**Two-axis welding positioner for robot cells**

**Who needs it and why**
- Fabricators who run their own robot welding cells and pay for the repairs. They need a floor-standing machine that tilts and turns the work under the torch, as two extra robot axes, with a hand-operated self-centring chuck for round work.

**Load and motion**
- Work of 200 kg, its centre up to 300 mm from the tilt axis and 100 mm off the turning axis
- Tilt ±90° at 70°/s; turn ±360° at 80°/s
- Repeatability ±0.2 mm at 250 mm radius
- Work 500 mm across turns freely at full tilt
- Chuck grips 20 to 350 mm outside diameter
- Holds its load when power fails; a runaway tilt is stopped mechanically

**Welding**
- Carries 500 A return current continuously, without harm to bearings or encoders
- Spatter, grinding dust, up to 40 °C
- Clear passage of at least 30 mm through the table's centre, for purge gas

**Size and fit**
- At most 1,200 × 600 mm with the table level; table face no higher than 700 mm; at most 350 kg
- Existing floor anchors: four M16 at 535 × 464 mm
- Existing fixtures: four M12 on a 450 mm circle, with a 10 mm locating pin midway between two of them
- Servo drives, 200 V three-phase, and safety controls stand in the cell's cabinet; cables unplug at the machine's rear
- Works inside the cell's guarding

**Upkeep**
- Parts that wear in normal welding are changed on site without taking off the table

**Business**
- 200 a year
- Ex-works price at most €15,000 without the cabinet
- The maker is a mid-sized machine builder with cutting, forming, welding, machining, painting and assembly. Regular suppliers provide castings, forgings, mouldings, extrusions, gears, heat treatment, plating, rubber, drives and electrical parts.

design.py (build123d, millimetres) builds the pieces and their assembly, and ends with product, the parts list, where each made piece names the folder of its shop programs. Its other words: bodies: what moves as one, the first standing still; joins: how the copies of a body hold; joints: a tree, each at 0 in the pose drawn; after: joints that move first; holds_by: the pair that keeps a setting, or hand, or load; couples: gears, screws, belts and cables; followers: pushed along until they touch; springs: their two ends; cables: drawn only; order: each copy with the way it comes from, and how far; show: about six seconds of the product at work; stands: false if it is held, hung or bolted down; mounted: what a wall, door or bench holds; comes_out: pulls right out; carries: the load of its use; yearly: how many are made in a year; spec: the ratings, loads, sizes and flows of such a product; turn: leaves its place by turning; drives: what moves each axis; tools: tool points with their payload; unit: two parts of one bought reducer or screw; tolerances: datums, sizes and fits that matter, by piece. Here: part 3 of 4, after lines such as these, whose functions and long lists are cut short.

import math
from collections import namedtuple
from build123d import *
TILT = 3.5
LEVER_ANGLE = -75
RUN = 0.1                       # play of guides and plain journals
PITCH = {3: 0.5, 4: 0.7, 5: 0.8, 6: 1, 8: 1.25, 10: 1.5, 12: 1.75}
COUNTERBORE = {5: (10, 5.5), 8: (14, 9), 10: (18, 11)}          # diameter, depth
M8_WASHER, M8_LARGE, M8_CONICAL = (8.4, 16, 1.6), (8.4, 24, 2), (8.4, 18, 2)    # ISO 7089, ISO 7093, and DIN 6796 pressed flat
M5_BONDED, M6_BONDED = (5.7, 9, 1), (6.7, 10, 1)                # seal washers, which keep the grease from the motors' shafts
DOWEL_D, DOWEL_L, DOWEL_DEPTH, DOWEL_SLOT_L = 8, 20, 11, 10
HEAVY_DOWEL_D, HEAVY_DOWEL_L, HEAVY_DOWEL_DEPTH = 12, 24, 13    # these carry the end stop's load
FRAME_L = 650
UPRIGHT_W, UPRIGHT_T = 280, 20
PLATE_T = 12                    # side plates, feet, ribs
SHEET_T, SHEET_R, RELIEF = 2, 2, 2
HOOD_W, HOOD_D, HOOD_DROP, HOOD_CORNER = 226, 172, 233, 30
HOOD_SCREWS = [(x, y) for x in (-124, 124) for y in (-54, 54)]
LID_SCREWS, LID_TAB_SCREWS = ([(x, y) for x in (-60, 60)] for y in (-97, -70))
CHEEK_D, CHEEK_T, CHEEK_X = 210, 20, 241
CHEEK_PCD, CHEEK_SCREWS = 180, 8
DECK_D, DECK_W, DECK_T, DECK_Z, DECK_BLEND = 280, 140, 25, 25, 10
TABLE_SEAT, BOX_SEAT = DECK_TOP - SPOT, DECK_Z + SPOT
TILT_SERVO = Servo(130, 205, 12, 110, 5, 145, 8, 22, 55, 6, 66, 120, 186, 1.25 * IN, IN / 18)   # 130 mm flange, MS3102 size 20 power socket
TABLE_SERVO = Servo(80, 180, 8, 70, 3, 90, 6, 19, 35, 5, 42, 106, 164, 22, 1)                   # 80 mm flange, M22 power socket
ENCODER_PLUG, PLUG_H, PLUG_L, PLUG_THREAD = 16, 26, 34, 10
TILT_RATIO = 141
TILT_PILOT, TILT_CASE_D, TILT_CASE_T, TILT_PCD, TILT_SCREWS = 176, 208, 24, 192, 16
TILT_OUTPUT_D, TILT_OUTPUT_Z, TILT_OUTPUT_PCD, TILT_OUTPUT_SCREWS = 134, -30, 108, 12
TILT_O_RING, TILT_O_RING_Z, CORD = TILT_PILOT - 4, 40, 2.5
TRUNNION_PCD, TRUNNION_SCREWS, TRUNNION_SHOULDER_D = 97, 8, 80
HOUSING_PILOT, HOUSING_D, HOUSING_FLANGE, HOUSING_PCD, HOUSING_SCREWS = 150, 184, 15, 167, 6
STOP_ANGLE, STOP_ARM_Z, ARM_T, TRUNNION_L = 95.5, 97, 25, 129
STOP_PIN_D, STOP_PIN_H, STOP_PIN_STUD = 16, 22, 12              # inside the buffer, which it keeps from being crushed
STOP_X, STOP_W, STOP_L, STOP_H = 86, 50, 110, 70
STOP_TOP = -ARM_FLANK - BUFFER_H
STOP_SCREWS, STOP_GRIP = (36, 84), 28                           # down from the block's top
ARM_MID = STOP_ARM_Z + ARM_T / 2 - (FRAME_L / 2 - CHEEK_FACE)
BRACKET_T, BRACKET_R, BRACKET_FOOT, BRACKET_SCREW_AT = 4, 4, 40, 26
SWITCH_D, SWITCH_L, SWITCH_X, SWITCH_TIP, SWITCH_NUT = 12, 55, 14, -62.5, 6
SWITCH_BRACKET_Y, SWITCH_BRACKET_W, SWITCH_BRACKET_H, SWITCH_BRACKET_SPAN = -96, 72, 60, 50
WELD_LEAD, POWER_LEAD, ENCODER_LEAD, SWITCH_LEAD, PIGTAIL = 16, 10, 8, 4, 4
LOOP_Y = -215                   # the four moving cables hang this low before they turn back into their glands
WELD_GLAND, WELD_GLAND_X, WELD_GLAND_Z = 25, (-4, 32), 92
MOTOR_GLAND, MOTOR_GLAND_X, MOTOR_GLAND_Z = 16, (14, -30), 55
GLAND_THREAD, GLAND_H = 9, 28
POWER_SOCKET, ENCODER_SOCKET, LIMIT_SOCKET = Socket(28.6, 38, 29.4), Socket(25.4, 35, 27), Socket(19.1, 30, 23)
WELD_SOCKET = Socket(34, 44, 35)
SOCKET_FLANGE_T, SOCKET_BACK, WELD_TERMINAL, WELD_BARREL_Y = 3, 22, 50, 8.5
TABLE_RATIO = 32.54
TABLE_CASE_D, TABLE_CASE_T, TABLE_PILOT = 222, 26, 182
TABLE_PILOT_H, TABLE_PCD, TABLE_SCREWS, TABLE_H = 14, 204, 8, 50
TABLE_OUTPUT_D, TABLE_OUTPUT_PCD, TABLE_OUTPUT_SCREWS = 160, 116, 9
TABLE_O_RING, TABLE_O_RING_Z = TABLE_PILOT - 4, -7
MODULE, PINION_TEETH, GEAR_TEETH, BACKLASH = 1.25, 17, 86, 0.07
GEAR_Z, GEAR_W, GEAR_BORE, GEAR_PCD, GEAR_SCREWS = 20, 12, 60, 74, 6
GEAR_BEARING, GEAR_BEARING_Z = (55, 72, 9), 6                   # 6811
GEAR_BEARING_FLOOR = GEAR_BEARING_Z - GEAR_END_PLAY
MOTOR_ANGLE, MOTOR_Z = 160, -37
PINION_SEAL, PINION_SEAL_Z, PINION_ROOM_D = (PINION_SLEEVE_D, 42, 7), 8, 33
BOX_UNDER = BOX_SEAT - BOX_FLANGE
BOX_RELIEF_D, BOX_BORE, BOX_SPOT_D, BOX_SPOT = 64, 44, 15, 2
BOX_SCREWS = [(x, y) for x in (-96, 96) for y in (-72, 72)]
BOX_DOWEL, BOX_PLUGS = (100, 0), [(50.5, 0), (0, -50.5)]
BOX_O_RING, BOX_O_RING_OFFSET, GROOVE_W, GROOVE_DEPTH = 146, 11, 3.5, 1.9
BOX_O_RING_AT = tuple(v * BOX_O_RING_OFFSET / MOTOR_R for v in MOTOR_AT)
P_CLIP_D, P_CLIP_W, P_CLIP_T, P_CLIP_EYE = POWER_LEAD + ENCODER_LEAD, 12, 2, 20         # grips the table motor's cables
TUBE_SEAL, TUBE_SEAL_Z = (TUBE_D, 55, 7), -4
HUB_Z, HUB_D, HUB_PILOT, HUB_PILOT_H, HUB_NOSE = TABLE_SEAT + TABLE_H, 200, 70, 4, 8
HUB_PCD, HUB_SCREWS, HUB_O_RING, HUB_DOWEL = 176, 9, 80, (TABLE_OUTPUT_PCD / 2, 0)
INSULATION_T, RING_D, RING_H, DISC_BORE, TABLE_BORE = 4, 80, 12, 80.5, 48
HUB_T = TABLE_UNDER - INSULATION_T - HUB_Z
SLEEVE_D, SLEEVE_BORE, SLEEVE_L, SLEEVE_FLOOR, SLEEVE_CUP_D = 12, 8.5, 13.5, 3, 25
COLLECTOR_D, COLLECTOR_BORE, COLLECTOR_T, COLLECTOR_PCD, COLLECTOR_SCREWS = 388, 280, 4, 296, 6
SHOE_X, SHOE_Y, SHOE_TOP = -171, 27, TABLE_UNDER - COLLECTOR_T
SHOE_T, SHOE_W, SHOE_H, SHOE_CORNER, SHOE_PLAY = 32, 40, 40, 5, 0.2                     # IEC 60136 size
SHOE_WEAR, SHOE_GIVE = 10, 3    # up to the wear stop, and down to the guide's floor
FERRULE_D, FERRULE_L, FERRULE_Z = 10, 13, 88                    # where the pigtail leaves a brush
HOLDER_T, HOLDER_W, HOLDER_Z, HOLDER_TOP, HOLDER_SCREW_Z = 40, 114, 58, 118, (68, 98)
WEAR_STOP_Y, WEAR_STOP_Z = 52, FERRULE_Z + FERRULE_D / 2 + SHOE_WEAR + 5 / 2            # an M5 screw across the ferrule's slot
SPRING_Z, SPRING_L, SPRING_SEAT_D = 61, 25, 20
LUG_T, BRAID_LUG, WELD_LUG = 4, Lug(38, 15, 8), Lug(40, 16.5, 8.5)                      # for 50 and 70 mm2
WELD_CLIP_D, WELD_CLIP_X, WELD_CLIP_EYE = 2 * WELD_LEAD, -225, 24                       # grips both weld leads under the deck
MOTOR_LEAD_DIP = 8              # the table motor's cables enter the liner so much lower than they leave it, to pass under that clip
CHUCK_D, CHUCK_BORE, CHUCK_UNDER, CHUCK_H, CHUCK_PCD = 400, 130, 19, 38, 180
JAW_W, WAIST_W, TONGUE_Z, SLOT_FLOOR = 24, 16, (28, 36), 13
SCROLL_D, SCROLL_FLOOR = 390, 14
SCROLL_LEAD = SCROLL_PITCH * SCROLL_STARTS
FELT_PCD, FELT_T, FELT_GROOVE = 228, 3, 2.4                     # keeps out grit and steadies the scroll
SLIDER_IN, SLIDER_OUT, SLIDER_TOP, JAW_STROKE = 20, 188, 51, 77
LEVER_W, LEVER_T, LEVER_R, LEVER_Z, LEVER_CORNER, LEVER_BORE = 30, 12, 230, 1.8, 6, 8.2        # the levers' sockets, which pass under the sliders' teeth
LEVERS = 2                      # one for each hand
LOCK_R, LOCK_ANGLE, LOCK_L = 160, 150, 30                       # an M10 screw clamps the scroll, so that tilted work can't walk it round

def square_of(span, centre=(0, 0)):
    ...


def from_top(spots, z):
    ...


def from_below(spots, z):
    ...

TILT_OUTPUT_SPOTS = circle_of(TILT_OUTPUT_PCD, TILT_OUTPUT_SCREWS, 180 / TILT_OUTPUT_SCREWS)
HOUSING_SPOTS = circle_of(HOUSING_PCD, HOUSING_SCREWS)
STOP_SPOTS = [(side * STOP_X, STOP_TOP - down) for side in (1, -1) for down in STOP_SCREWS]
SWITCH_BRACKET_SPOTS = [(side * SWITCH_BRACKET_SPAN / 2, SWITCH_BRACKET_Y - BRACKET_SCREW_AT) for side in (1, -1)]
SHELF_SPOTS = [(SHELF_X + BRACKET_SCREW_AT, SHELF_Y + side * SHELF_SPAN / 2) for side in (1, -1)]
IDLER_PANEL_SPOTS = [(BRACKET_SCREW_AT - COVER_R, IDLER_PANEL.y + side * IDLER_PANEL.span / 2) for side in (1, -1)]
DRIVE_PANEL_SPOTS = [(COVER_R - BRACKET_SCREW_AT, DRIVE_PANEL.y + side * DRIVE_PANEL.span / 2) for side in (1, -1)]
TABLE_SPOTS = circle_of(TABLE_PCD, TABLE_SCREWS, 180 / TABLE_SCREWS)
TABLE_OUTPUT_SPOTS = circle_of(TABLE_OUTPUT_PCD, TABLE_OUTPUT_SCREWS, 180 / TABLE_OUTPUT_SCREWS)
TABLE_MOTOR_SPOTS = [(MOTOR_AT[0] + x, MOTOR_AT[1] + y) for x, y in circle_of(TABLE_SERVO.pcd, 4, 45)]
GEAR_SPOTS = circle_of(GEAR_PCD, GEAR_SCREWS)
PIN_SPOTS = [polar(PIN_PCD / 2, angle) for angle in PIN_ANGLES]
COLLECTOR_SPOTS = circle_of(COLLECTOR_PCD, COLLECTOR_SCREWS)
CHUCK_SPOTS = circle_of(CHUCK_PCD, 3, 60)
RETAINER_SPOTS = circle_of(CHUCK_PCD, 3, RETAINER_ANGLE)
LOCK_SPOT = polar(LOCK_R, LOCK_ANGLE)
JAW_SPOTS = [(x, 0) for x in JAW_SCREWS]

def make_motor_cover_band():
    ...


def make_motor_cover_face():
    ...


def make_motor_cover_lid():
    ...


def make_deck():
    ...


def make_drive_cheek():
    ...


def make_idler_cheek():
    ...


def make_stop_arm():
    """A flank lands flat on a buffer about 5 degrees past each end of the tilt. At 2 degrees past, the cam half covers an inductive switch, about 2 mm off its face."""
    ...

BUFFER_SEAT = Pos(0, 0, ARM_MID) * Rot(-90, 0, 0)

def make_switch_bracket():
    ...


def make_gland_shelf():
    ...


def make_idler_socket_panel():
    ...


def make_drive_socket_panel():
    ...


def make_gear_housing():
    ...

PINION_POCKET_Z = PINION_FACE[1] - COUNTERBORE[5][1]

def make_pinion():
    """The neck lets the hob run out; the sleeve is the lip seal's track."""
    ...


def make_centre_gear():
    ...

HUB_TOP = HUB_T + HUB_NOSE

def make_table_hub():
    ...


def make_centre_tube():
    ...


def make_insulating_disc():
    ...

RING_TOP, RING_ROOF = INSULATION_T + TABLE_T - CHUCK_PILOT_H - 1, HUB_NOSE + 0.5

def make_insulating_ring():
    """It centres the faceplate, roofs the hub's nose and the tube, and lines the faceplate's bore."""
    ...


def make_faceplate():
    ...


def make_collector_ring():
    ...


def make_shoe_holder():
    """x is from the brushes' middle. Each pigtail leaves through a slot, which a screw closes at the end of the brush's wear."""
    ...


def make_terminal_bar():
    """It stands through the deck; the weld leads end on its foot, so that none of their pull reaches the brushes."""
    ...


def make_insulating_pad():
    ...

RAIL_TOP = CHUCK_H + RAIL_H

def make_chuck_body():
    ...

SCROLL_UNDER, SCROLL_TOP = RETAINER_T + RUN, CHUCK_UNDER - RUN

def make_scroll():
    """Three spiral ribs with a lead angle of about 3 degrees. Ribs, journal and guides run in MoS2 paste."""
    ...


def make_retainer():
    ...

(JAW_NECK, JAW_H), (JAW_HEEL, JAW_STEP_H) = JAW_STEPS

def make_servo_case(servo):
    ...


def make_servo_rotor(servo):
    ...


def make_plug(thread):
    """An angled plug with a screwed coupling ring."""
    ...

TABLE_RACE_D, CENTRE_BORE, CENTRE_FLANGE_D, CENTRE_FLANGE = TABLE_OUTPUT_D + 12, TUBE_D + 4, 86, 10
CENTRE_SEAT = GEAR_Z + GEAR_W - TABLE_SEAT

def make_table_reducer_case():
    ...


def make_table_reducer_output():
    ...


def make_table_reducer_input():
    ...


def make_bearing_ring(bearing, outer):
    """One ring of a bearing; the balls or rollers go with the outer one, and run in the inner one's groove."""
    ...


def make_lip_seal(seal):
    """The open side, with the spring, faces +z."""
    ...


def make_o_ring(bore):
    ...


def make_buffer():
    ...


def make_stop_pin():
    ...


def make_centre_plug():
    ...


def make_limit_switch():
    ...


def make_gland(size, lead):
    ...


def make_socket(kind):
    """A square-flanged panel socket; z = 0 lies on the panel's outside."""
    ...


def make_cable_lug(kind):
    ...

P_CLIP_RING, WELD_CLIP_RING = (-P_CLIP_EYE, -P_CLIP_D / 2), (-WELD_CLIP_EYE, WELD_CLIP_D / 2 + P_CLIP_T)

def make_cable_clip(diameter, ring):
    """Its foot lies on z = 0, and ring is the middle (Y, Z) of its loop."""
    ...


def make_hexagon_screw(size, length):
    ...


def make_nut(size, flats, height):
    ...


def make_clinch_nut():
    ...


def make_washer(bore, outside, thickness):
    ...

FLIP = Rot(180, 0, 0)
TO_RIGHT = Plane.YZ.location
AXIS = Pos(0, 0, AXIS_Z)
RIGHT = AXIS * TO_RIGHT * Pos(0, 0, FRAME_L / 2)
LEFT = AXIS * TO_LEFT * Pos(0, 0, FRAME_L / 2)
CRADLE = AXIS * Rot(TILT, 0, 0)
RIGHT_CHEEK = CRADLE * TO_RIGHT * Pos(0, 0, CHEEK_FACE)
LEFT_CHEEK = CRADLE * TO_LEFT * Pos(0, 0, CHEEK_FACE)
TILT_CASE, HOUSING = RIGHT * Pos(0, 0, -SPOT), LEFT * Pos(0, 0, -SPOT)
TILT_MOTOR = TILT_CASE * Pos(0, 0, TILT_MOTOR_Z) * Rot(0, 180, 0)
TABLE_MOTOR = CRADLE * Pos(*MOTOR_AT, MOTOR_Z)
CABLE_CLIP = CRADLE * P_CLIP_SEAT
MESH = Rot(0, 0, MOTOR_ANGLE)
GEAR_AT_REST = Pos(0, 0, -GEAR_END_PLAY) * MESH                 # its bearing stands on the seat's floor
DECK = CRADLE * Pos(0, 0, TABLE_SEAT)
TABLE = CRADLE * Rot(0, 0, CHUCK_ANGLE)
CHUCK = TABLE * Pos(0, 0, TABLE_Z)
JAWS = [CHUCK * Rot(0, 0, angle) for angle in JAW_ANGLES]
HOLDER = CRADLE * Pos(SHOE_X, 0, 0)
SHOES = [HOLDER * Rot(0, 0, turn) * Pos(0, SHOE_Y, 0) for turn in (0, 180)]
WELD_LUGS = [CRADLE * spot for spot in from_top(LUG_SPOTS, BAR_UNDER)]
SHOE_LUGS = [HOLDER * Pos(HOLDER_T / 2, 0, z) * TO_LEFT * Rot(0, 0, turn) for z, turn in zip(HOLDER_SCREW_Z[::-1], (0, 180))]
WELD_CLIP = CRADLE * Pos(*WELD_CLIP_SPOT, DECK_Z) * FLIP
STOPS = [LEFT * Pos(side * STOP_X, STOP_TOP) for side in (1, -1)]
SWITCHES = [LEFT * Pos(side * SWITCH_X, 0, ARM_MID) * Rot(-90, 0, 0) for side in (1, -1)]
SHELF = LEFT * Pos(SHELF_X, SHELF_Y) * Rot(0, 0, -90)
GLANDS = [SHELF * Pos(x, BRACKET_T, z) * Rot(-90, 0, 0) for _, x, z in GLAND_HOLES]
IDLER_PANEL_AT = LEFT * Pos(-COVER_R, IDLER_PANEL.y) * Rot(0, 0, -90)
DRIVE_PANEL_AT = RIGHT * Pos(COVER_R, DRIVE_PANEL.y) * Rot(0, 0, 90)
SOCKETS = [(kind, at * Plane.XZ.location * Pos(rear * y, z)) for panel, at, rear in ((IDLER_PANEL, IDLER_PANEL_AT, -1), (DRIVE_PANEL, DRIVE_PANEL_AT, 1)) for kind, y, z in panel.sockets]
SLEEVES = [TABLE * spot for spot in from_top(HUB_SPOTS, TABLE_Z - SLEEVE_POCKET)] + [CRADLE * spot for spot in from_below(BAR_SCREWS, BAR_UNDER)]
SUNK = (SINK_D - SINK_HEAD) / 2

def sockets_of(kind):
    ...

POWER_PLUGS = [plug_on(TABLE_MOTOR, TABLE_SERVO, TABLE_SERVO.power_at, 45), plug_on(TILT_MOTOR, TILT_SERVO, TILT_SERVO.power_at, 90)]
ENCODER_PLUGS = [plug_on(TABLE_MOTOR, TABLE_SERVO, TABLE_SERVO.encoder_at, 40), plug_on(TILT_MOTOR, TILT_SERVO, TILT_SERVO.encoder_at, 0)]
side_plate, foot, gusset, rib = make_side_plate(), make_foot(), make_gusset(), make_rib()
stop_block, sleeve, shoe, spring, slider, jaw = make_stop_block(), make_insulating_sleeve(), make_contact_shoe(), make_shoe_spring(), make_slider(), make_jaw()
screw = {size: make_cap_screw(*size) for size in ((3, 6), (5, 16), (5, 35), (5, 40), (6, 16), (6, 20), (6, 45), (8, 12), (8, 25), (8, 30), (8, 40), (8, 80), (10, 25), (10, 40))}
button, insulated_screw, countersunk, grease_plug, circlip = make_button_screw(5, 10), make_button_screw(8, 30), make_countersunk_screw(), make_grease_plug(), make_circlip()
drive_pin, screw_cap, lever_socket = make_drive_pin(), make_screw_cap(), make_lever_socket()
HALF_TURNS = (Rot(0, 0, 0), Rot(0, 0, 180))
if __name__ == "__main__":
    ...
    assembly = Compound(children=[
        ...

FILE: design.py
        *[HOUSING * spot * screw[8, 30] for spot in from_top(HOUSING_SPOTS, HOUSING_FLANGE + BRACKET_T)],  # Bearing housing screw
        LEFT_CHEEK * Pos(0, 0, STOP_ARM_Z) * make_stop_arm(),  # Stop arm-1
        *[at * stop_block for at in STOPS],  # Stop block
        *[at * BUFFER_SEAT * make_stop_pin() for at in STOPS],  # Stop pin
        *[at * BUFFER_SEAT * make_buffer() for at in STOPS],  # Buffer
        *[LEFT * spot * screw[10, 40] for spot in from_top(STOP_SPOTS, STOP_GRIP)],  # Stop block screw
        LEFT * Pos(0, SWITCH_BRACKET_Y) * Rot(0, 0, 180) * make_switch_bracket(),  # Switch bracket-1
        *[at * Pos(0, 0, SWITCH_TIP) * make_limit_switch() for at in SWITCHES],  # Limit switch
        *[at * Pos(0, 0, z) * make_nut(SWITCH_D, 18, SWITCH_NUT) for z in (SWITCH_BRACKET_Y, SWITCH_BRACKET_Y - BRACKET_T - SWITCH_NUT) for at in SWITCHES],  # Switch nut
        SHELF * make_gland_shelf(),  # Gland shelf-1
        *[at * make_gland(WELD_GLAND, WELD_LEAD) for at in GLANDS[:2]],  # Weld lead gland
        GLANDS[2] * make_gland(MOTOR_GLAND, ENCODER_LEAD),  # Encoder lead gland-1
        GLANDS[3] * make_gland(MOTOR_GLAND, POWER_LEAD),  # Power lead gland-1
        IDLER_PANEL_AT * make_idler_socket_panel(),  # Idler socket panel-1
        DRIVE_PANEL_AT * make_drive_socket_panel(),  # Drive socket panel-1
        *[LEFT * spot * screw[6, 16] for spot in from_top(IDLER_PANEL_SPOTS + SHELF_SPOTS + SWITCH_BRACKET_SPOTS, BRACKET_T)],  # Bracket screw
        *[RIGHT * spot * screw[6, 16] for spot in from_top(DRIVE_PANEL_SPOTS, BRACKET_T)],  # Bracket screw
        *[at * make_socket(POWER_SOCKET) for at in sockets_of(POWER_SOCKET)],  # Power socket
        *[at * make_socket(ENCODER_SOCKET) for at in sockets_of(ENCODER_SOCKET)],  # Encoder socket
        *[at * make_socket(LIMIT_SOCKET) for at in sockets_of(LIMIT_SOCKET)],  # Limit switch socket
        *[at * make_socket(WELD_SOCKET) for at in sockets_of(WELD_SOCKET)],  # Weld return socket
        *[at * spot * screw[3, 6] for kind, at in SOCKETS for spot in from_top(square_of(kind.span), SOCKET_FLANGE_T)],  # Socket screw
        POWER_PLUGS[0] * make_plug(TABLE_SERVO.plug),  # Power plug-1
        POWER_PLUGS[1] * make_plug(TILT_SERVO.plug),  # Tilt power plug-1
        *[at * make_plug(ENCODER_PLUG) for at in ENCODER_PLUGS],  # Encoder plug

        CRADLE * Pos(0, 0, DECK_Z) * make_deck(),  # Deck-1
        RIGHT_CHEEK * make_drive_cheek(),  # Drive cheek-1
        LEFT_CHEEK * make_idler_cheek(),  # Idler cheek-1
        *[CRADLE * turn * Pos(CHEEK_X, y, DECK_Z) * Rot(90, 0, 0) * rib for turn in HALF_TURNS for y in (DECK_W / 2, PLATE_T - DECK_W / 2)],  # Rib
        CRADLE * make_motor_cover_band(),  # Motor cover band-1
        CRADLE * Pos(0, HOOD_D / 2, 0) * Rot(90, 0, 0) * make_motor_cover_face(),  # Motor cover face-1
        CRADLE * make_motor_cover_lid(),  # Motor cover lid-1
        *[CRADLE * spot * make_clinch_nut() for spot in from_top(LID_TAB_SCREWS, SHEET_T - HOOD_DROP)],  # Lid nut
        *[CRADLE * spot * button for spot in from_below(HOOD_SCREWS + LID_SCREWS, DECK_Z - SHEET_T) + from_below(LID_TAB_SCREWS, -HOOD_DROP - SHEET_T)],  # Motor cover screw

        DECK * make_table_reducer_case(),  # Table reducer case-1
        TABLE * Pos(0, 0, TABLE_SEAT) * make_table_reducer_output(),  # Table reducer output-1
        DECK * GEAR_AT_REST * make_table_reducer_input(),  # Table reducer input-1
        DECK * Pos(0, 0, TABLE_O_RING_Z) * make_o_ring(TABLE_O_RING),  # Table case O-ring-1
        *[DECK * spot * screw[10, 40] for spot in from_top(TABLE_SPOTS, TABLE_CASE_T)],  # Table case screw
        CRADLE * GEAR_AT_REST * Pos(0, 0, GEAR_Z) * make_centre_gear(),  # Centre gear-1
        *[CRADLE * GEAR_AT_REST * spot * screw[5, 16] for spot in from_below(GEAR_SPOTS, GEAR_Z + COUNTERBORE[5][1])],  # Centre gear screw
        CRADLE * Pos(0, 0, GEAR_BEARING_FLOOR) * make_bearing_ring(GEAR_BEARING, False),  # Gear bearing inner ring-1
        CRADLE * Pos(0, 0, GEAR_BEARING_FLOOR) * make_bearing_ring(GEAR_BEARING, True),  # Gear bearing outer ring-1
        CRADLE * make_gear_housing(),  # Gear housing-1
        CRADLE * Pos(*BOX_O_RING_AT, BOX_SEAT - GROOVE_DEPTH / 2) * make_o_ring(BOX_O_RING),  # Gear housing O-ring-1
        CRADLE * Pos(0, 0, TUBE_SEAL_Z) * make_lip_seal(TUBE_SEAL),  # Tube seal-1
        TABLE_MOTOR * Pos(0, 0, PINION_SEAL_Z) * make_lip_seal(PINION_SEAL),  # Pinion seal-1
        *[CRADLE * spot * grease_plug for spot in from_below(BOX_PLUGS, BOX_UNDER)],  # Table grease plug
        *[CRADLE * spot * screw[8, 30] for spot in from_below(BOX_SCREWS, BOX_UNDER + BOX_SPOT)],  # Gear housing screw
        TABLE_MOTOR * make_servo_case(TABLE_SERVO),  # Table motor-1
        TABLE_MOTOR * MESH * make_servo_rotor(TABLE_SERVO),  # Table motor rotor-1
        TABLE_MOTOR * MESH * make_pinion(),  # Pinion-1
        TABLE_MOTOR * Pos(0, 0, PINION_POCKET_Z) * make_washer(*M5_BONDED),  # Pinion seal washer-1
        TABLE_MOTOR * Pos(0, 0, PINION_POCKET_Z + M5_BONDED[2]) * screw[5, 40],  # Pinion screw-1
        *[CRADLE * spot * screw[6, 20] for spot in from_below(TABLE_MOTOR_SPOTS, MOTOR_Z - TABLE_SERVO.flange)],  # Table motor screw
        CABLE_CLIP * make_cable_clip(P_CLIP_D, P_CLIP_RING),  # Cable clip-1
        WELD_CLIP * make_cable_clip(WELD_CLIP_D, WELD_CLIP_RING),  # Weld lead clip-1
        *[at * Pos(0, 0, P_CLIP_T) * button for at in (CABLE_CLIP, WELD_CLIP)],  # Cable clip screw

        TABLE * Pos(0, 0, HUB_Z) * make_table_hub(),  # Table hub-1
        TABLE * Pos(0, 0, HUB_Z + GROOVE_DEPTH / 2) * make_o_ring(HUB_O_RING),  # Hub O-ring-1
        *[TABLE * spot * screw[10, 25] for spot in from_top(TABLE_OUTPUT_SPOTS, HUB_Z + HUB_T - COUNTERBORE[10][1])],  # Hub screw

        TABLE * Pos(0, 0, HUB_Z + HUB_TOP) * make_centre_tube(),  # Centre tube-1
        TABLE * Pos(0, 0, HUB_Z + HUB_T) * make_insulating_ring(),  # Insulating ring-1
        TABLE * Pos(0, 0, HUB_Z + HUB_T) * make_insulating_disc(),  # Insulating disc-1
        *[TABLE * spot * drive_pin for spot in from_top(PIN_SPOTS, HUB_Z + HUB_T)],  # Drive pin
        CHUCK * make_faceplate(),  # Faceplate-1
        TABLE * Pos(0, 0, HUB_Z + HUB_T + RING_TOP) * make_centre_plug(),  # Centre plug-1
        *[at * sleeve for at in SLEEVES],  # Insulating sleeve
        *[at * Pos(0, 0, SLEEVE_FLOOR) * make_washer(*M8_LARGE) for at in SLEEVES],  # Sleeve washer
        *[at * Pos(0, 0, SLEEVE_FLOOR + M8_LARGE[2]) * insulated_screw for at in SLEEVES],  # Insulated screw
        *[at * Pos(0, 0, SLEEVE_FLOOR + M8_LARGE[2]) * screw_cap for at in SLEEVES],  # Screw cap
        TABLE * Pos(0, 0, SHOE_TOP) * make_collector_ring(),  # Collector ring-1
        *[TABLE * spot * countersunk for spot in from_below(COLLECTOR_SPOTS, SHOE_TOP + SUNK)],  # Collector ring screw
        CRADLE * Pos(0, 0, DECK_Z - INSULATION_T) * make_insulating_pad(),  # Insulating pad-1
        CRADLE * make_terminal_bar(),  # Terminal bar-1
        HOLDER * make_shoe_holder(),  # Shoe holder-1
        *[at * Pos(0, 0, SHOE_TOP) * shoe for at in SHOES],  # Contact shoe
        *[at * Pos(0, 0, SPRING_Z) * spring for at in SHOES],  # Shoe spring
        *[HOLDER * Pos(HOLDER_T / 2, side * WEAR_STOP_Y, WEAR_STOP_Z) * TO_RIGHT * screw[5, 35] for side in (1, -1)],  # Wear stop screw
        *[at * make_cable_lug(WELD_LUG) for at in WELD_LUGS],  # Weld lead lug
        *[at * make_cable_lug(BRAID_LUG) for at in SHOE_LUGS],  # Cable lug
        *[at * FLIP * Pos(0, 0, LUG_T) * make_washer(*M8_WASHER) for at in WELD_LUGS],  # Lug washer
        *[at * FLIP * Pos(0, 0, LUG_T + M8_WASHER[2]) * make_washer(*M8_CONICAL) for at in WELD_LUGS],  # Conical washer
        *[at * FLIP * Pos(0, 0, LUG_T) * make_washer(*M8_CONICAL) for at in SHOE_LUGS],  # Conical washer
        *[at * FLIP * Pos(0, 0, LUG_T + M8_WASHER[2] + M8_CONICAL[2]) * make_hexagon_screw(8, 16) for at in WELD_LUGS],  # Lug screw
        *[at * FLIP * Pos(0, 0, LUG_T + M8_CONICAL[2]) * make_hexagon_screw(8, 55) for at in SHOE_LUGS],  # Holder screw

        CHUCK * make_chuck_body(),  # Chuck body-1
        CHUCK * make_scroll(),  # Scroll-1
        *[CHUCK * Rot(0, 0, LEVER_ANGLE + 360 * k / LEVERS) * Pos(0, 0, LEVER_Z) * lever_socket for k in range(LEVERS)],  # Lever socket
        CHUCK * Pos(*LOCK_SPOT, SCROLL_FLOOR + LOCK_L) * make_hexagon_screw(10, LOCK_L),  # Scroll lock screw-1
        CHUCK * Pos(0, 0, SCROLL_UNDER + (FELT_GROOVE - RUN - FELT_T) / 2) * make_washer(FELT_PCD - FELT_T, FELT_PCD + FELT_T, FELT_T),  # Scroll felt-1
        CHUCK * make_retainer(),  # Scroll retainer-1
        *[CHUCK * spot * countersunk for spot in from_below(RETAINER_SPOTS, SUNK)],  # Retainer screw
        *[at * slider for at in JAWS],  # Slider
        *[at * Pos(0, 0, SLIDER_TOP) * jaw for at in JAWS],  # Jaw
        *[at * spot * screw[8, 40] for at in JAWS for spot in from_top(JAW_SPOTS, SLIDER_TOP + JAW_STEP_H - COUNTERBORE[8][1])],  # Jaw screw
        *[CHUCK * spot * screw[10, 40] for spot in from_top(CHUCK_SPOTS, CHUCK_H - COUNTERBORE[10][1])],  # Chuck screw
    ])


# ---- The product

def point(frame, x=0, y=0, z=0):
    return [round(v, 4) for v in (frame * Pos(x, y, z)).position]


def way(frame, x=0, y=0, z=0):
    return [round(v, 6) for v in ((frame * Pos(x, y, z)).position - frame.position).normalized()]


def copies(name, last, first=1):
    return [f"{name}-{k}" for k in range(first, last + 1)]


def made(folder, material, finish, **more):
    return {"folder": folder, "material": material, "finish": finish, **more}


def bought(name, finish, material, grams, threads=(), **more):
    return {"bought": name, "finish": finish, "material": material, "grams": grams, **({"threads": list(threads)} if threads else {}), **more}


def cap_screw(size, length):
    return {"bought": f"ISO4762 M{size}x{length}", "finish": "blackened steel"}


def thread(male, size, frame, length, pitch=None):
    """A thread that runs from a frame's origin down its z."""
    return {"male": male, "d": size, "pitch": pitch or PITCH[size], "from": point(frame), "to": point(frame, z=-length)}


def servo_threads(servo):
    return [thread(True, size, Plane.XZ.location * Pos(0, -at, servo.size / 2 + PLUG_THREAD), PLUG_THREAD, pitch)
            for size, pitch, at in ((servo.plug, servo.plug_pitch, servo.power_at), (ENCODER_PLUG, 1, servo.encoder_at))]


def round_fit(diameter, z, size, position=0.05, centre=(0, 0), ra=1.6):
    return {"at": [centre[0], centre[1] + diameter / 2, z], "size": size, "position": position, "ra": ra}


def flat_fits(band, *points):
    return [{"at": list(at), "place": band} for at in points]


def call_up(datums, features):
    return {"general": "ISO 2768-mK", "datums": [list(at) for at in datums], "features": features}


def fits(face, *rounds, position=0.05, more=()):
    """A piece's seating face, as a point on it, and its round fits (diameter, z, tolerance) about the z axis."""
    features = [round_fit(*fit, position) for fit in rounds]
    return call_up([face, features[0]["at"]], [*features, *more])


def put(names, frame, direction, travel):
    return {"put": [names] if isinstance(names, str) else names, "from": way(frame, *direction), "travel": travel}


def put_between(names, direction, travel, side=-1):
    """Straight in along the cradle's direction, from the open space between the uprights, which is entered from the front or the rear."""
    start = Vector(*direction) * travel
    return {"put": names, "path": [point(Rot(TILT, 0, 0), *at) for at in (start, start + Vector(0, side * UPRIGHT_W))]}


def via(body, frame, at, heading):
    return [body, point(frame, *at), way(frame, *heading)]


def cable(diameter, *through):
    return {"d": diameter, "finish": "black rubber", "through": list(through)}


WORLD = Location()
X, Y, Z, NEG_X, NEG_Y, NEG_Z = (1, 0, 0), (0, 1, 0), (0, 0, 1), (-1, 0, 0), (0, -1, 0), (0, 0, -1)


def through_idler(y, z, depth, bend, front, gland, dip=0, rise=0):
    """From the cradle through the trunnion, down toward the cover's front, depth out from the upright, and back through a gland."""
    out = FRAME_L / 2 + depth
    return [via("cradle", CRADLE, (-CHEEK_X - 5, y, z - dip), NEG_X), via("cradle", CRADLE, (bend - out, y, z), NEG_X), via("frame", AXIS, (-out, y, z - bend), NEG_Z),
            via("frame", LEFT, (front, LOOP_Y + rise, depth), NEG_Y), via("frame", gland, (0, 0, GLAND_H), NEG_Z), via("frame", gland, (0, 0, -GLAND_THREAD), NEG_Z)]


def through_clip(clip, ring, y=0, z=0):
    return [via("cradle", clip, (side * P_CLIP_W / 2, ring[0] + y, ring[1] + z), NEG_X) for side in (1, -1)]


def at_lug(lug, kind, heading):
    return via("cradle", lug, (-kind.length, 0, -kind.axis), heading)


def from_plug(body, plug):
    return via(body, plug, (PLUG_L, 0, PLUG_H), X)


def into_socket(socket, x=0, back=SOCKET_BACK):
    return via("frame", socket, (x, 0, -back), Z)


S235, S355, C45, DC01, PHENOLIC = "mild steel S235", "structural steel S355", "steel C45", "steel DC01", "phenolic laminate"
BLUE, YELLOW, GREEN, BLACK, BROWN = "#0f6cc4 paint", "#f2b526 paint", "#33a596 paint", "blackened steel", "#4a2618 plastic"
TILT_REDUCER = "RV-100N cycloidal reducer 141:1, 1000 N m, with main bearings and output seal"
TABLE_REDUCER = "RV-50C hollow cycloidal reducer 32.54:1, 490 N m, with main bearings and output seal"
TILT_MOTOR_NAME = "AC servo motor 130 mm, 200 V 2 kW, 9.55 N m, 2000 rpm, with 24 V brake 12 N m, absolute encoder and thermal protector"
TABLE_MOTOR_NAME = "AC servo motor 80 mm, 200 V 1.2 kW, 3.8 N m, 3000 rpm, with 24 V brake 4 N m, absolute encoder and thermal protector"
IDLER_BEARING_NAME = "sealed spherical roller bearing BS2-2214-2RS, 70 x 125 x 38"
GEAR_BEARING_NAME = "ball bearing 6811 C3, 55 x 72 x 9"
SCROLL_TURN = 360 * JAW_STROKE / SCROLL_LEAD
UP_TABLE = way(CRADLE, *Z)
INSULATED = ("Insulating sleeve", "Sleeve washer", "Insulated screw", "Screw cap")
GUIDE_X = CHUCK_D / 3

product = {
    "name": "Two-axis welding positioner",
    "yearly": 200,
    "pieces": {
        "Foot": made("foot", S235, BLUE),
        "Side plate": made("side_plate", S235, BLUE),
        "Drive upright": made("drive_upright", S235, BLUE),
        "Idler upright": made("idler_upright", S235, BLUE),
        "Trough": made("trough", S235, BLUE),
        "Gusset": made("gusset", S235, BLUE),
        "Idler cover shell": made("idler_cover_shell", DC01, YELLOW),
        "Idler cover end": made("idler_cover_end", DC01, YELLOW),
        "Drive cover shell": made("drive_cover_shell", DC01, YELLOW),
        "Drive cover end": made("drive_cover_end", DC01, YELLOW),
        "Motor cover band": made("motor_cover_band", DC01, YELLOW),
        "Motor cover face": made("motor_cover_face", DC01, YELLOW),
        "Motor cover lid": made("motor_cover_lid", DC01, YELLOW),
        "Deck": made("deck", S235, BLUE),
        "Drive cheek": made("drive_cheek", S235, BLUE),
        "Idler cheek": made("idler_cheek", S235, BLUE),
        "Rib": made("rib", S235, BLUE),
        "Motor adapter": made("motor_adapter", C45, BLACK),
        "Output flange": made("output_flange", C45, BLACK),
        "Trunnion": made("trunnion", C45, BLACK),
        "Trunnion liner": made("trunnion_liner", "acetal (POM)", "black plastic"),
        "Bearing housing": made("bearing_housing", C45, BLACK),
        "Bearing cap": made("bearing_cap", S235, BLACK),
        "Stop arm": made("stop_arm", S355, "zinc steel"),
        "Stop block": made("stop_block", S235, "zinc steel"),
        "Switch bracket": made("switch_bracket", S235, "zinc steel"),
        "Gland shelf": made("gland_shelf", S235, "zinc steel"),
        "Idler socket panel": made("idler_socket_panel", S235, "zinc steel"),
        "Drive socket panel": made("drive_socket_panel", S235, "zinc steel"),
        "Gear housing": made("gear_housing", "cast iron", "dark grey paint"),
        "Pinion": made("pinion", "case-hardening steel 16MnCr5", "steel"),
        "Centre gear": made("centre_gear", "case-hardening steel 16MnCr5", "steel"),
        "Table hub": made("table_hub", C45, BLACK),
        "Centre tube": made("centre_tube", C45, BLACK),
        "Insulating ring": made("insulating_ring", PHENOLIC, BROWN),
        "Insulating disc": made("insulating_disc", PHENOLIC, BROWN),
        "Insulating sleeve": made("insulating_sleeve", PHENOLIC, BROWN),
        "Insulating pad": made("insulating_pad", PHENOLIC, BROWN),
        "Drive pin": made("drive_pin", PHENOLIC, BROWN),
        "Faceplate": made("faceplate", S235, "brass"),
        "Collector ring": made("collector_ring", "copper", "copper"),
        "Terminal bar": made("terminal_bar", "copper", "copper"),
        "Shoe holder": made("shoe_holder", "brass C360", "black paint"),
        "Shoe spring": made("shoe_spring", "spring steel", BLACK),
        "Chuck body": made("chuck_body", "cast iron", GREEN),
        "Scroll": made("scroll", S355, BLACK),
        "Lever socket": made("lever_socket", S235, BLACK),
        "Scroll retainer": made("scroll_retainer", S235, BLACK),
        "Slider": made("slider", C45, BLACK),
        "Jaw": made("jaw", C45, BLACK),

        "Tilt reducer case": bought(TILT_REDUCER, BLACK, "steel", 5100),
        "Tilt reducer output": bought(TILT_REDUCER, "steel", "steel", 7400, [thread(False, 10, at, 20) for at in from_below(TILT_OUTPUT_SPOTS, TILT_OUTPUT_Z)]),
        "Tilt input gear": bought(TILT_REDUCER, "steel", "steel", 480),
        "Table reducer case": bought(TABLE_REDUCER, BLACK, "steel", 5400),
        "Table reducer output": bought(TABLE_REDUCER, "steel", "steel", 9200, [thread(False, 10, at, 20) for at in from_top(TABLE_OUTPUT_SPOTS, TABLE_H)]),
        "Table reducer input": bought(TABLE_REDUCER, "steel", "steel", 850, [thread(False, 5, at, CENTRE_FLANGE) for at in from_below(GEAR_SPOTS, CENTRE_SEAT)]),
        "Tilt motor": bought(TILT_MOTOR_NAME, "black paint", "aluminium", 8000, servo_threads(TILT_SERVO)),
        "Tilt motor rotor": bought(TILT_MOTOR_NAME, "steel", "steel", 2600, [thread(False, 6, Pos(0, 0, TILT_SERVO.shaft_l), 16)]),
        "Table motor": bought(TABLE_MOTOR_NAME, "black paint", "aluminium", 3400, servo_threads(TABLE_SERVO)),
        "Table motor rotor": bought(TABLE_MOTOR_NAME, "steel", "steel", 1100, [thread(False, 5, Pos(0, 0, TABLE_SERVO.shaft_l), 16)]),
        "Idler bearing inner ring": bought(IDLER_BEARING_NAME, "steel", "steel", 600),
        "Idler bearing outer ring": bought(IDLER_BEARING_NAME, "steel", "steel", 1200),
        "Gear bearing inner ring": bought(GEAR_BEARING_NAME, "steel", "steel", 30),
        "Gear bearing outer ring": bought(GEAR_BEARING_NAME, "steel", "steel", 53),
        "Tilt input seal": bought("lip seal 40 x 55 x 8 NBR", "black rubber", "rubber NBR", 16),
        "Tube seal": bought("lip seal 42 x 55 x 7 NBR", "black rubber", "rubber NBR", 13),
        "Pinion seal": bought("lip seal 30 x 42 x 7 NBR", "black rubber", "rubber NBR", 9),
        "Adapter O-ring": {"bought": f"ORING {TILT_O_RING}x{CORD}", "material": "rubber NBR"},
        "Gear housing O-ring": {"bought": f"ORING {BOX_O_RING}x{CORD}", "material": "rubber NBR"},
        "Table case O-ring": {"bought": f"ORING {TABLE_O_RING}x{CORD}", "material": "rubber NBR"},
        "Hub O-ring": {"bought": f"ORING {HUB_O_RING}x{CORD}", "material": "rubber NBR"},
        "Scroll felt": bought("soft wool felt strip 3 x 3, 716 long", "grey felt", "felt", 2),
        "Input gear seal washer": bought("bonded seal washer M6, 6.7 x 10 x 1, steel and NBR", "zinc steel", "steel", 0.3),
        "Pinion seal washer": bought("bonded seal washer M5, 5.7 x 9 x 1, steel and NBR", "zinc steel", "steel", 0.3),
        "Cable clip": bought("rubber-lined P-clip DIN 3016, 18 x 12, for M5", "zinc steel", "steel", 9),
        "Weld lead clip": bought("rubber-lined P-clip DIN 3016, 32 x 12, for M5", "zinc steel", "steel", 15),
        "Contact shoe": bought("copper-graphite earthing brush 32 x 40 x 40, 250 A, with sleeved flat braid 50 mm2 and insulated spring seat", "#4a3a32 plastic", "copper graphite", 270),
        "Centre plug": bought("silicone T-plug for a 36 mm bore, 250 C", "black rubber", "silicone", 14),
        "Screw cap": bought("silicone screw cap 25 mm, 250 C", "black rubber", "silicone", 4),
        "Circlip": bought("circlip DIN 471 70 x 2.5", BLACK, "spring steel", 22, flexible=True),
        "Buffer": bought("polyurethane ring buffer 50 x 15.5 x 32, 90 Shore A", "black rubber", "TPU", 68),
        "Stop pin": bought("hardened rest pin 16 x 22 with M10 stud and hexagon socket", BLACK, "steel", 41, [thread(True, 10, WORLD, STOP_PIN_STUD)]),
        "Limit switch": bought("inductive limit switch M12, 24 V 200 mA, 4 mm range", "chrome", "brass", 25, [thread(True, SWITCH_D, WORLD, SWITCH_L - 8, 1)]),
        "Weld lead gland": bought("cable gland M25 x 1.5 for 16 mm", "black plastic", "PA6", 20, [thread(True, WELD_GLAND, WORLD, GLAND_THREAD, 1.5)]),
        "Encoder lead gland": bought("cable gland M16 x 1.5 for 8 mm", "black plastic", "PA6", 8, [thread(True, MOTOR_GLAND, WORLD, GLAND_THREAD, 1.5)]),
        "Power lead gland": bought("cable gland M16 x 1.5 for 10 mm", "black plastic", "PA6", 8, [thread(True, MOTOR_GLAND, WORLD, GLAND_THREAD, 1.5)]),
        "Power socket": bought("panel socket MS3102 20-15, 7 pins, 500 V 41 A", "#4b5138 paint", "aluminium", 45),
        "Encoder socket": bought("panel socket MS3102 18-1, 10 pins, 13 A", "#4b5138 paint", "aluminium", 34),
        "Limit switch socket": bought("panel socket MS3102 14S-2, 4 pins, 13 A", "#4b5138 paint", "aluminium", 18),
        "Weld return socket": bought("insulated welding panel socket 500 A, with two crimp barrels for 70 mm2", "black plastic", "brass", 220),
        "Power plug": bought("angled keyed motor plug M22, 7 pins, 500 V 30 A", "#4b5138 paint", "aluminium", 60, [thread(False, TABLE_SERVO.plug, FLIP, PLUG_THREAD + 1, TABLE_SERVO.plug_pitch)]),
        "Tilt power plug": bought("angled keyed motor plug MS3108 20-15, 7 pins, 500 V 41 A", "#4b5138 paint", "aluminium", 110, [thread(False, TILT_SERVO.plug, FLIP, PLUG_THREAD + 1, TILT_SERVO.plug_pitch)]),
        "Encoder plug": bought("angled keyed encoder plug M16, 12 pins, 3 A", "#4b5138 paint", "aluminium", 30, [thread(False, ENCODER_PLUG, FLIP, PLUG_THREAD + 1, 1)]),
        "Cable lug": bought("crimp cable lug 50 mm2 for M8", "copper", "copper", 30),
        "Weld lead lug": bought("narrow-palm crimp cable lug 70 mm2 for M8", "copper", "copper", 38),
        "Dowel": {"bought": f"ISO2338 {DOWEL_D}x{DOWEL_L}"},
        "Switch nut": {"bought": "ISO4035 M12x1"},
        "Heavy dowel": {"bought": f"ISO2338 {HEAVY_DOWEL_D}x{HEAVY_DOWEL_L}"},
        "Lid nut": {"bought": "CLINCH M5"},
        **dict.fromkeys(["Earth washer", "Lug washer"], {"bought": "ISO7089 M8"}),
        "Sleeve washer": bought("large washer ISO 7093 M8, 8.4 x 24 x 2", "zinc steel", "steel", 6),
        "Conical washer": bought("conical spring washer DIN 6796 M8, 8.4 x 18 x 2", "zinc steel", "spring steel", 3),
        **dict.fromkeys(["Tilt grease plug", "Table grease plug"], {"bought": "ISO4026 M8x8"}),       # set in thread sealant
        **dict.fromkeys(["Idler cover screw", "Drive cover screw", "Motor cover screw", "Cable clip screw"], {"bought": "ISO7380 M5x10", "finish": BLACK}),
        **dict.fromkeys(["Collector ring screw", "Retainer screw"], {"bought": "ISO10642 M4x12"}),
        **dict.fromkeys(["Tilt motor screw", "Trunnion screw"], cap_screw(8, 25)),
        **dict.fromkeys(["Bearing housing screw", "Gear housing screw"], cap_screw(8, 30)),
        **dict.fromkeys(["Cheek screw", "Hub screw"], cap_screw(10, 25)),
        **dict.fromkeys(["Output flange screw", "Stop block screw", "Table case screw", "Chuck screw"], cap_screw(10, 40)),
        "Socket screw": cap_screw(3, 6),
        "Centre gear screw": cap_screw(5, 16),
        "Wear stop screw": cap_screw(5, 35),
        "Pinion screw": cap_screw(5, 40),
        "Bracket screw": cap_screw(6, 16),
        "Table motor screw": cap_screw(6, 20),
        "Input gear screw": cap_screw(6, 45),
        "Earth screw": cap_screw(8, 12),
        "Jaw screw": cap_screw(8, 40),
        "Tilt case screw": cap_screw(8, 80),
        "Insulated screw": {"bought": "ISO7380 M8x30", "finish": BLACK},
        "Lug screw": {"bought": "ISO4017 M8x16"},
        "Holder screw": {"bought": "ISO4017 M8x55"},
        "Scroll lock screw": {"bought": f"ISO4017 M10x{LOCK_L}", "finish": BLACK},
    },
    "bodies": {
        "frame": copies("Foot", 4),
        "cradle": ["Deck-1", "Drive cheek-1", "Idler cheek-1", *copies("Rib", 4), *copies("Dowel", 2), *copies("Heavy dowel", 2), "Tilt reducer output-1", "Output flange-1",
                   *copies("Output flange screw", TILT_OUTPUT_SCREWS), *copies("Cheek screw", CHEEK_SCREWS), "Trunnion-1", "Trunnion liner-1", *copies("Trunnion screw", TRUNNION_SCREWS),
                   "Idler bearing inner ring-1", *copies("Circlip", 2), "Stop arm-1", "Motor cover band-1", "Motor cover face-1", "Motor cover lid-1", *copies("Lid nut", 2), *copies("Motor cover screw", 8),
                   "Table reducer case-1", "Table case O-ring-1", *copies("Table case screw", TABLE_SCREWS), "Gear housing-1", "Gear housing O-ring-1", "Gear bearing outer ring-1", "Tube seal-1",
                   "Pinion seal-1", *copies("Table grease plug", 2), *copies("Gear housing screw", 4), "Table motor-1", *copies("Table motor screw", 4), "Power plug-1",
                   "Encoder plug-1", "Cable clip-1", "Weld lead clip-1", "Insulating pad-1", "Terminal bar-1", "Shoe holder-1", *copies("Weld lead lug", 2), *copies("Cable lug", 2), *copies("Conical washer", 4),
                   *[copy for name in ("Cable clip screw", "Shoe spring", "Wear stop screw", "Holder screw", "Lug washer", "Lug screw") for copy in copies(name, 2)],
                   *[copy for name in INSULATED for copy in copies(name, HUB_SCREWS + 2, HUB_SCREWS + 1)]],
        "table": ["Faceplate-1", "Table reducer output-1", "Table hub-1", "Hub O-ring-1", "Dowel-3", *copies("Hub screw", TABLE_OUTPUT_SCREWS), "Centre tube-1", "Insulating ring-1",
                  "Insulating disc-1", *copies("Drive pin", 2), "Centre plug-1", *[copy for name in INSULATED for copy in copies(name, HUB_SCREWS)], "Collector ring-1",
                  *copies("Collector ring screw", COLLECTOR_SCREWS), "Chuck body-1", "Scroll retainer-1", *copies("Retainer screw", 3), *copies("Chuck screw", 3)],
        "tilt rotor": ["Tilt motor rotor-1", "Tilt input gear-1", "Input gear seal washer-1", "Input gear screw-1"],
        "centre gear": ["Table reducer input-1", "Centre gear-1", *copies("Centre gear screw", GEAR_SCREWS), "Gear bearing inner ring-1"],
        "table rotor": ["Table motor rotor-1", "Pinion-1", "Pinion seal washer-1", "Pinion screw-1"],
        "scroll": ["Scroll-1", *copies("Lever socket", LEVERS), "Scroll felt-1"],
        "scroll lock": ["Scroll lock screw-1"],
        **{f"jaw {k}": [f"Slider-{k}", f"Jaw-{k}", *copies("Jaw screw", 2 * k, 2 * k - 1)] for k in (1, 2, 3)},
        **{f"shoe {k}": [f"Contact shoe-{k}"] for k in (1, 2)},
    },
    "joins": [
        # MAG fillet welds on frame, cradle and lever sockets, TIG corner seams on the covers; the beads are left off
        # The deck's welds stop 5 mm short of the drive cheek's counterbores and of the liner's hole.
        *[[plate, other, "weld"] for plate in copies("Side plate", 2) for other in ("Drive upright-1", "Idler upright-1", "Trough-1")],
        ["Trough-1", "Idler upright-1", "weld"], ["Trough-1", "Drive upright-1", "weld"],
        *[[f"Foot-{k + 1}", other, "weld"] for k, side in enumerate(("Idler", "Drive", "Drive", "Idler")) for other in (f"{side} upright-1", f"Side plate-{k // 2 + 1}")],
        *[[f"Gusset-{k + 1}", other, "weld"] for k in range(8) for other in (f"Foot-{k // 2 + 1}", f"Side plate-{k // 4 + 1}")],
        ["Drive cheek-1", "Deck-1", "weld"], ["Idler cheek-1", "Deck-1", "weld"],
        *[[f"Rib-{k + 1}", other, "weld"] for k in range(4) for other in ("Deck-1", ("Drive cheek-1", "Idler cheek-1")[k // 2])],
        ["Idler cover end-1", "Idler cover shell-1", "weld"], ["Drive cover end-1", "Drive cover shell-1", "weld"],
        ["Motor cover face-1", "Motor cover band-1", "weld"],
        *[[socket, "Scroll-1", "weld"] for socket in copies("Lever socket", LEVERS)],
        # Dowels, seals, rubber parts and the gear's bearing get their grip from their makers' tolerances, and are drawn at nominal size
        ["Dowel-1", "Output flange-1", "press"], ["Dowel-2", "Deck-1", "press"], ["Dowel-3", "Table reducer output-1", "press"],
        *[[pin, "Idler cheek-1", "press"] for pin in copies("Heavy dowel", 2)], *[[pin, "Idler upright-1", "press"] for pin in copies("Heavy dowel", 6, 3)],
        *[pair for k in (1, 2) for pair in ([f"Buffer-{k}", f"Stop pin-{k}", "press"], [f"Lid nut-{k}", "Motor cover band-1", "press"], [f"Drive pin-{k}", "Table hub-1", "press"])],
        *[[f"Screw cap-{k + 1}", f"Insulating sleeve-{k + 1}", "press"] for k in range(len(SLEEVES))], ["Centre plug-1", "Insulating ring-1", "press"],
        ["Idler bearing inner ring-1", "Trunnion-1", "press"], ["Gear bearing inner ring-1", "Table reducer input-1", "press"],
        ["Tilt input seal-1", "Motor adapter-1", "press"], ["Tube seal-1", "Gear housing-1", "press"], ["Pinion seal-1", "Gear housing-1", "press"],
        ["Centre tube-1", "Table hub-1", "press"],
    ],
    "joints": [
        {"name": "tilt", "type": "hinge", "on": "frame", "moves": "cradle", "at": point(AXIS), "axis": X, "range": [-90 - TILT, 90 - TILT]},
        {"name": "turn", "type": "hinge", "on": "cradle", "moves": "table", "at": point(CHUCK), "axis": UP_TABLE, "range": [-360, 360]},
        {"name": "tilt rotor", "type": "hinge", "on": "frame", "moves": "tilt rotor", "at": point(TILT_MOTOR), "axis": X},
        {"name": "centre gear", "type": "hinge", "on": "cradle", "moves": "centre gear", "at": point(CRADLE, z=GEAR_Z), "axis": UP_TABLE},
        {"name": "table rotor", "type": "hinge", "on": "cradle", "moves": "table rotor", "at": point(TABLE_MOTOR), "axis": UP_TABLE},
        {"name": "scroll lock", "type": "screw", "on": "table", "moves": "scroll lock", "at": point(CHUCK, *LOCK_SPOT, CHUCK_H), "axis": UP_TABLE, "pitch": PITCH[10], "range": [0, 360 * LOCK_L / PITCH[10]], "comes_out": True},
        # The felt steadies the open chuck; on the work, the lock screw clamps the scroll onto its retainer.
        {"name": "scroll", "type": "hinge", "on": "table", "moves": "scroll", "at": point(CHUCK, z=SCROLL_FLOOR), "axis": UP_TABLE, "range": [-SCROLL_TURN, 0],
         "after": {"scroll lock": 180}, "holds_by": ["Scroll lock screw-1", "Scroll-1"]},
        # The working stroke; wound further, the jaws come out as on any scroll chuck
        *[{"name": f"jaw {k + 1}", "type": "slide", "on": "table", "moves": f"jaw {k + 1}", "at": point(at, GUIDE_X, 0, TONGUE_Z[0]), "axis": way(at, *X), "range": [0, JAW_STROKE]} for k, at in enumerate(JAWS)],
        *[{"name": f"shoe {k + 1}", "type": "slide", "on": "cradle", "moves": f"shoe {k + 1}", "at": point(at, z=HOLDER_TOP), "axis": UP_TABLE, "range": [-SHOE_GIVE, SHOE_WEAR]} for k, at in enumerate(SHOES)],
    ],
    "couples": [
        {"follows": "tilt rotor", "drive": "tilt", "ratio": TILT_RATIO, "between": ["Tilt input gear-1", "Tilt reducer output-1"], "unit": True},
        {"follows": "centre gear", "drive": "turn", "ratio": -TABLE_RATIO, "between": ["Table reducer input-1", "Table reducer output-1"], "unit": True},
        {"follows": "table rotor", "drive": "centre gear", "ratio": -GEAR_TEETH / PINION_TEETH, "between": ["Pinion-1", "Centre gear-1"]},
        *[{"follows": f"jaw {k}", "drive": "scroll", "ratio": -SCROLL_LEAD / 360, "between": [f"Slider-{k}", "Scroll-1"]} for k in (1, 2, 3)],
    ],
    "followers": [{"joint": f"shoe {k}", "between": [f"Contact shoe-{k}", "Collector ring-1"], "toward": 1} for k in (1, 2)],
    "springs": [{"copy": f"Shoe spring-{k + 1}", "from": ["cradle", point(at, z=SPRING_Z)], "to": [f"shoe {k + 1}", point(at, z=SPRING_Z + SPRING_L)]} for k, at in enumerate(SHOES)],
    # Cradle and table pass the frame closely, so the machine runs inside a guarded cell, on that cell's stop circuit.
    "drives": [
        {"joint": "tilt", "by": ["Tilt motor-1", "Tilt motor rotor-1"], "rated": 920, "peak": 2450, "speed": 70, "brake": True},
        {"joint": "turn", "by": ["Table motor-1", "Table motor rotor-1"], "rated": 490, "peak": 1200, "speed": 80, "brake": True},
    ],
    "tools": [{"on": "Chuck body-1", "at": point(CHUCK, z=RAIL_TOP), "payload_kg": 200}],
    # Supply, all from the separate cabinet, whose two-channel stop circuit opens the contactors and so drops both brakes:
    #   200 V three-phase, 12 A (36 peak): breaker -> tilt servo drive -> Power socket-2 -> 4 x 2.5 mm2 -> tilt motor and its earth
    #   200 V three-phase, 7 A (21 peak): breaker -> table servo drive -> Power socket-1 -> 4 x 1.5 mm2 -> table motor and its earth
    #   24 V 2 A: one relay for each brake -> two more cores of each power cable
    #   5 V 0.3 A and backup battery: each servo drive -> its Encoder socket -> four pairs and their screen, on nine pins -> that motor's encoder and thermal protector
    #   24 V 0.1 A: two controller inputs -> Limit switch socket-1 -> three cores to each limit switch
    #   weld return, 500 A continuous: work -> chuck -> faceplate -> collector ring -> two brushes and their braids -> holder and terminal bar -> 2 x 70 mm2, 90 C -> Weld return socket-1
    #   protective earth: cabinet -> Earth screw-1 on the frame -> covers and socket panels by their screws; the cradle by the table motor's earth core
    # The four leads through the trunnion are torsion cable; each is free for over 520 mm between its clip and its gland, so it twists less than 175 degrees a metre.
    "cables": [
        cable(POWER_LEAD, from_plug("cradle", POWER_PLUGS[0]), via("cradle", CRADLE, (-24, -40, -90), Z), *through_clip(CABLE_CLIP, P_CLIP_RING, z=-ENCODER_LEAD / 2),
              via("cradle", CRADLE, (-130, -18, -49), NEG_X), *through_idler(6, -6, 84, 32, 72, GLANDS[3], MOTOR_LEAD_DIP), into_socket(sockets_of(POWER_SOCKET)[0])),
        cable(ENCODER_LEAD, from_plug("cradle", ENCODER_PLUGS[0]), via("cradle", CRADLE, (-10, -62, -125), Z), *through_clip(CABLE_CLIP, P_CLIP_RING, z=POWER_LEAD / 2),
              via("cradle", CRADLE, (-120, -30, -49), NEG_X), *through_idler(-7, -6, 84, 32, 90, GLANDS[2], MOTOR_LEAD_DIP), into_socket(sockets_of(ENCODER_SOCKET)[0])),
        *[cable(PIGTAIL, via(f"shoe {k + 1}", SHOES[k], (0, SHOE_W / 2 + FERRULE_L, FERRULE_Z), Y), via("cradle", HOLDER, (HOLDER_T / 3, side * 76, (FERRULE_Z + z) / 2), X), at_lug(SHOE_LUGS[k], BRAID_LUG, X))
          for k, (side, z) in enumerate(zip((1, -1), HOLDER_SCREW_Z[::-1]))],
        *[cable(WELD_LEAD, at_lug(WELD_LUGS[k], WELD_LUG, NEG_X), *through_clip(WELD_CLIP, WELD_CLIP_RING, y=-side * WELD_LEAD / 2), *through_idler(side * WELD_LEAD / 2, 7, 108, 50, front, GLANDS[k], rise=rise),
                into_socket(sockets_of(WELD_SOCKET)[0], -side * WELD_BARREL_Y, WELD_TERMINAL)) for k, (side, front, rise) in enumerate(((1, 88, 0), (-1, 104, 24)))],
        *[cable(SWITCH_LEAD, via("frame", at, (0, 0, SWITCH_TIP - SWITCH_L), NEG_Z), via("frame", LEFT, (x, STOP_TOP - STOP_L, ARM_MID), NEG_Y), into_socket(sockets_of(LIMIT_SOCKET)[0], pin))
          for at, x, pin in zip(SWITCHES, (-30, -42), (3, -3))],
        cable(POWER_LEAD + 2, from_plug("frame", POWER_PLUGS[1]), via("frame", RIGHT, (0, -150, 86), NEG_Z), via("frame", RIGHT, (50, -150, 36), X), into_socket(sockets_of(POWER_SOCKET)[1])),
        cable(ENCODER_LEAD, from_plug("frame", ENCODER_PLUGS[1]), via("frame", RIGHT, (-70, -95, 240), NEG_Z), via("frame", RIGHT, (-70, -116, 76), NEG_Z), via("frame", RIGHT, (-30, -116, 36), X),
              into_socket(sockets_of(ENCODER_SOCKET)[1])),
    ],
    # Each weldment is machined and coated after the steps that weld it, before anything is fitted to it
    # The cradle goes into the frame bare, so that a straight driver reaches the cheek's screws; it is swung up for the screws underneath.
    # The table motor's cables come in through its cover's window, and are plugged and clipped before the lid goes on.
    # All screws in the two drives, the stops and the table are set with medium thread locker; the insulated ones are tightened to 12 N m only.
    "order": [
        {"put": copies("Foot", 4)},
        put(["Drive upright-1", "Idler upright-1"], WORLD, Z, 20),
        put("Side plate-2", WORLD, Y, 20),
        put("Trough-1", WORLD, NEG_Y, 300),
        put("Side plate-1", WORLD, NEG_Y, 20),
        put(copies("Gusset", 4), WORLD, NEG_Y, 110),
        put(copies("Gusset", 8, 5), WORLD, Y, 110),

        {"group": "tilt reducer", "steps": [{"put": ["Tilt reducer case-1", "Tilt reducer output-1"]}, put("Adapter O-ring-1", RIGHT, Z, 20)]},
        put("@tilt reducer", RIGHT, Z, 40),
        {"group": "adapter", "steps": [{"put": ["Motor adapter-1"]}, put("Tilt input seal-1", RIGHT, Z, 25),
                                       put("Tilt grease plug-1", RIGHT, Y, 15), put("Tilt grease plug-2", RIGHT, NEG_Y, 15)]},
        put("@adapter", RIGHT, Z, 35),
        put(copies("Tilt case screw", TILT_SCREWS), RIGHT, Z, 115),
        {"group": "output flange", "steps": [{"put": ["Output flange-1"]}, put("Dowel-1", RIGHT, NEG_Z, 15)]},
        put("@output flange", RIGHT, NEG_Z, 15),
        put(copies("Output flange screw", TILT_OUTPUT_SCREWS), RIGHT, NEG_Z, 60),

        {"group": "cradle", "steps": [
            {"put": ["Deck-1"]},
            put("Drive cheek-1", CRADLE, X, 10),
            put("Idler cheek-1", CRADLE, NEG_X, 10),
            put(copies("Rib", 4), CRADLE, NEG_Z, 140),
            put(copies("Heavy dowel", 2), CRADLE, NEG_X, 15),
            put("Dowel-2", CRADLE, NEG_Z, 15),
            put("Insulating pad-1", CRADLE, NEG_Z, 10),
            put("Terminal bar-1", CRADLE, NEG_Z, 105),
            *[put(copies(name, HUB_SCREWS + 2, HUB_SCREWS + 1), CRADLE, NEG_Z, 45) for name in INSULATED],
            put(copies("Weld lead lug", 2), CRADLE, NEG_Z, 20),
            *[put(copies(name, 2), CRADLE, NEG_Z, 25) for name in ("Lug washer", "Conical washer", "Lug screw")],
            put("Weld lead clip-1", CRADLE, NEG_Z, 20),
            put("Cable clip screw-2", CRADLE, NEG_Z, 15)]},
        {"put": ["@cradle"], "path": [[-12, 0, 0], [-12, 0, 400]]},
        *[put_between([f"Cheek screw-{k}" for k in numbers], NEG_X, CHEEK_X, side) for side, numbers in ((1, (1, 2, 3, 8)), (-1, (4, 5, 6, 7)))],

        put("Trunnion liner-1", LEFT, Z, 90),
        put("Trunnion-1", LEFT, Z, 145),
        put(copies("Trunnion screw", TRUNNION_SCREWS), LEFT, Z, 150),
        put("Bearing housing-1", LEFT, Z, 105),
        put(["Idler bearing inner ring-1", "Idler bearing outer ring-1"], LEFT, Z, 100),
        put("Circlip-1", LEFT, Z, 60),
        put("Bearing cap-1", LEFT, Z, 60),
        put(copies("Bearing housing screw", HOUSING_SCREWS), LEFT, Z, 40),
        put("Stop arm-1", LEFT, Z, 40),
        put("Circlip-2", LEFT, Z, 15),
        {"group": "tilt motor", "steps": [{"put": ["Tilt motor-1", "Tilt motor rotor-1"]}, put("Tilt input gear-1", RIGHT, NEG_Z, 55),
                                          put("Input gear seal washer-1", RIGHT, NEG_Z, 10), put("Input gear screw-1", RIGHT, NEG_Z, 50)]},
        put("@tilt motor", RIGHT, Z, 105),
        put(copies("Tilt motor screw", 4), RIGHT, Z, 30),

        {"group": "brush holder", "steps": [{"put": ["Shoe holder-1"]}, put(copies("Shoe spring", 2), CRADLE, Z, 60), put(copies("Contact shoe", 2), CRADLE, Z, 45),
                                            put(copies("Wear stop screw", 2), CRADLE, X, 40)]},
        put("@brush holder", CRADLE, NEG_Y, 140),
        put(copies("Cable lug", 2), CRADLE, X, 20),
        put(copies("Conical washer", 4, 3), CRADLE, X, 20),
        put(copies("Holder screw", 2), CRADLE, X, 65),

        {"group": "table reducer", "steps": [
            {"put": ["Table reducer case-1", "Table reducer output-1"]},
            put("Dowel-3", CRADLE, Z, 15),
            put("Table case O-ring-1", CRADLE, NEG_Z, 45)]},
        put("@table reducer", CRADLE, Z, 50),
        put(copies("Table case screw", TABLE_SCREWS), CRADLE, Z, 70),

        # The reducer's input comes loose. It stands on its far end while its bearing is pressed on, and rides into the reducer on the gear housing.
        {"group": "gear housing", "steps": [
            {"put": ["Gear housing-1"]},
            put(["Pinion seal-1", *copies("Table grease plug", 2)], CRADLE, NEG_Z, 55),
            put(["Tube seal-1", "Gear housing O-ring-1"], CRADLE, Z, 40),
            {"group": "centre gear", "steps": [
                {"put": ["Table reducer input-1"]},
                put("Centre gear-1", CRADLE, NEG_Z, 30),
                put(copies("Centre gear screw", GEAR_SCREWS), CRADLE, NEG_Z, 40),
                put(["Gear bearing inner ring-1", "Gear bearing outer ring-1"], CRADLE, NEG_Z, 12)]},
            put("@centre gear", CRADLE, Z, 30)]},
        put("@gear housing", CRADLE, NEG_Z, 60),
        put_between(copies("Gear housing screw", 4), NEG_Z, 100),
        {"group": "table motor", "steps": [
            {"put": ["Table motor-1", "Table motor rotor-1"]},
            put("Pinion-1", CRADLE, Z, 35),
            put("Pinion seal washer-1", CRADLE, Z, 10),
            put("Pinion screw-1", CRADLE, Z, 45)]},
        put("@table motor", CRADLE, NEG_Z, 75),
        *[put_between(copies("Table motor screw", k + 1, k), NEG_Z, 40, side) for side, k in ((1, 1), (-1, 3))],
        {"group": "motor cover", "steps": [{"put": ["Motor cover band-1"]}, put("Motor cover face-1", CRADLE, Y, 10), put(copies("Lid nut", 2), CRADLE, Z, 10)]},
        put("@motor cover", CRADLE, Y, 240),
        put(copies("Motor cover screw", 4), CRADLE, NEG_Z, 15),
        put(["Power plug-1", "Encoder plug-1"], CRADLE, NEG_Y, 15),
        put("Cable clip-1", CRADLE, NEG_Y, 25),
        put("Cable clip screw-1", CRADLE, NEG_Y, 15),
        put("Motor cover lid-1", CRADLE, NEG_Y, 60),
        put(copies("Motor cover screw", 8, 5), CRADLE, NEG_Z, 15),
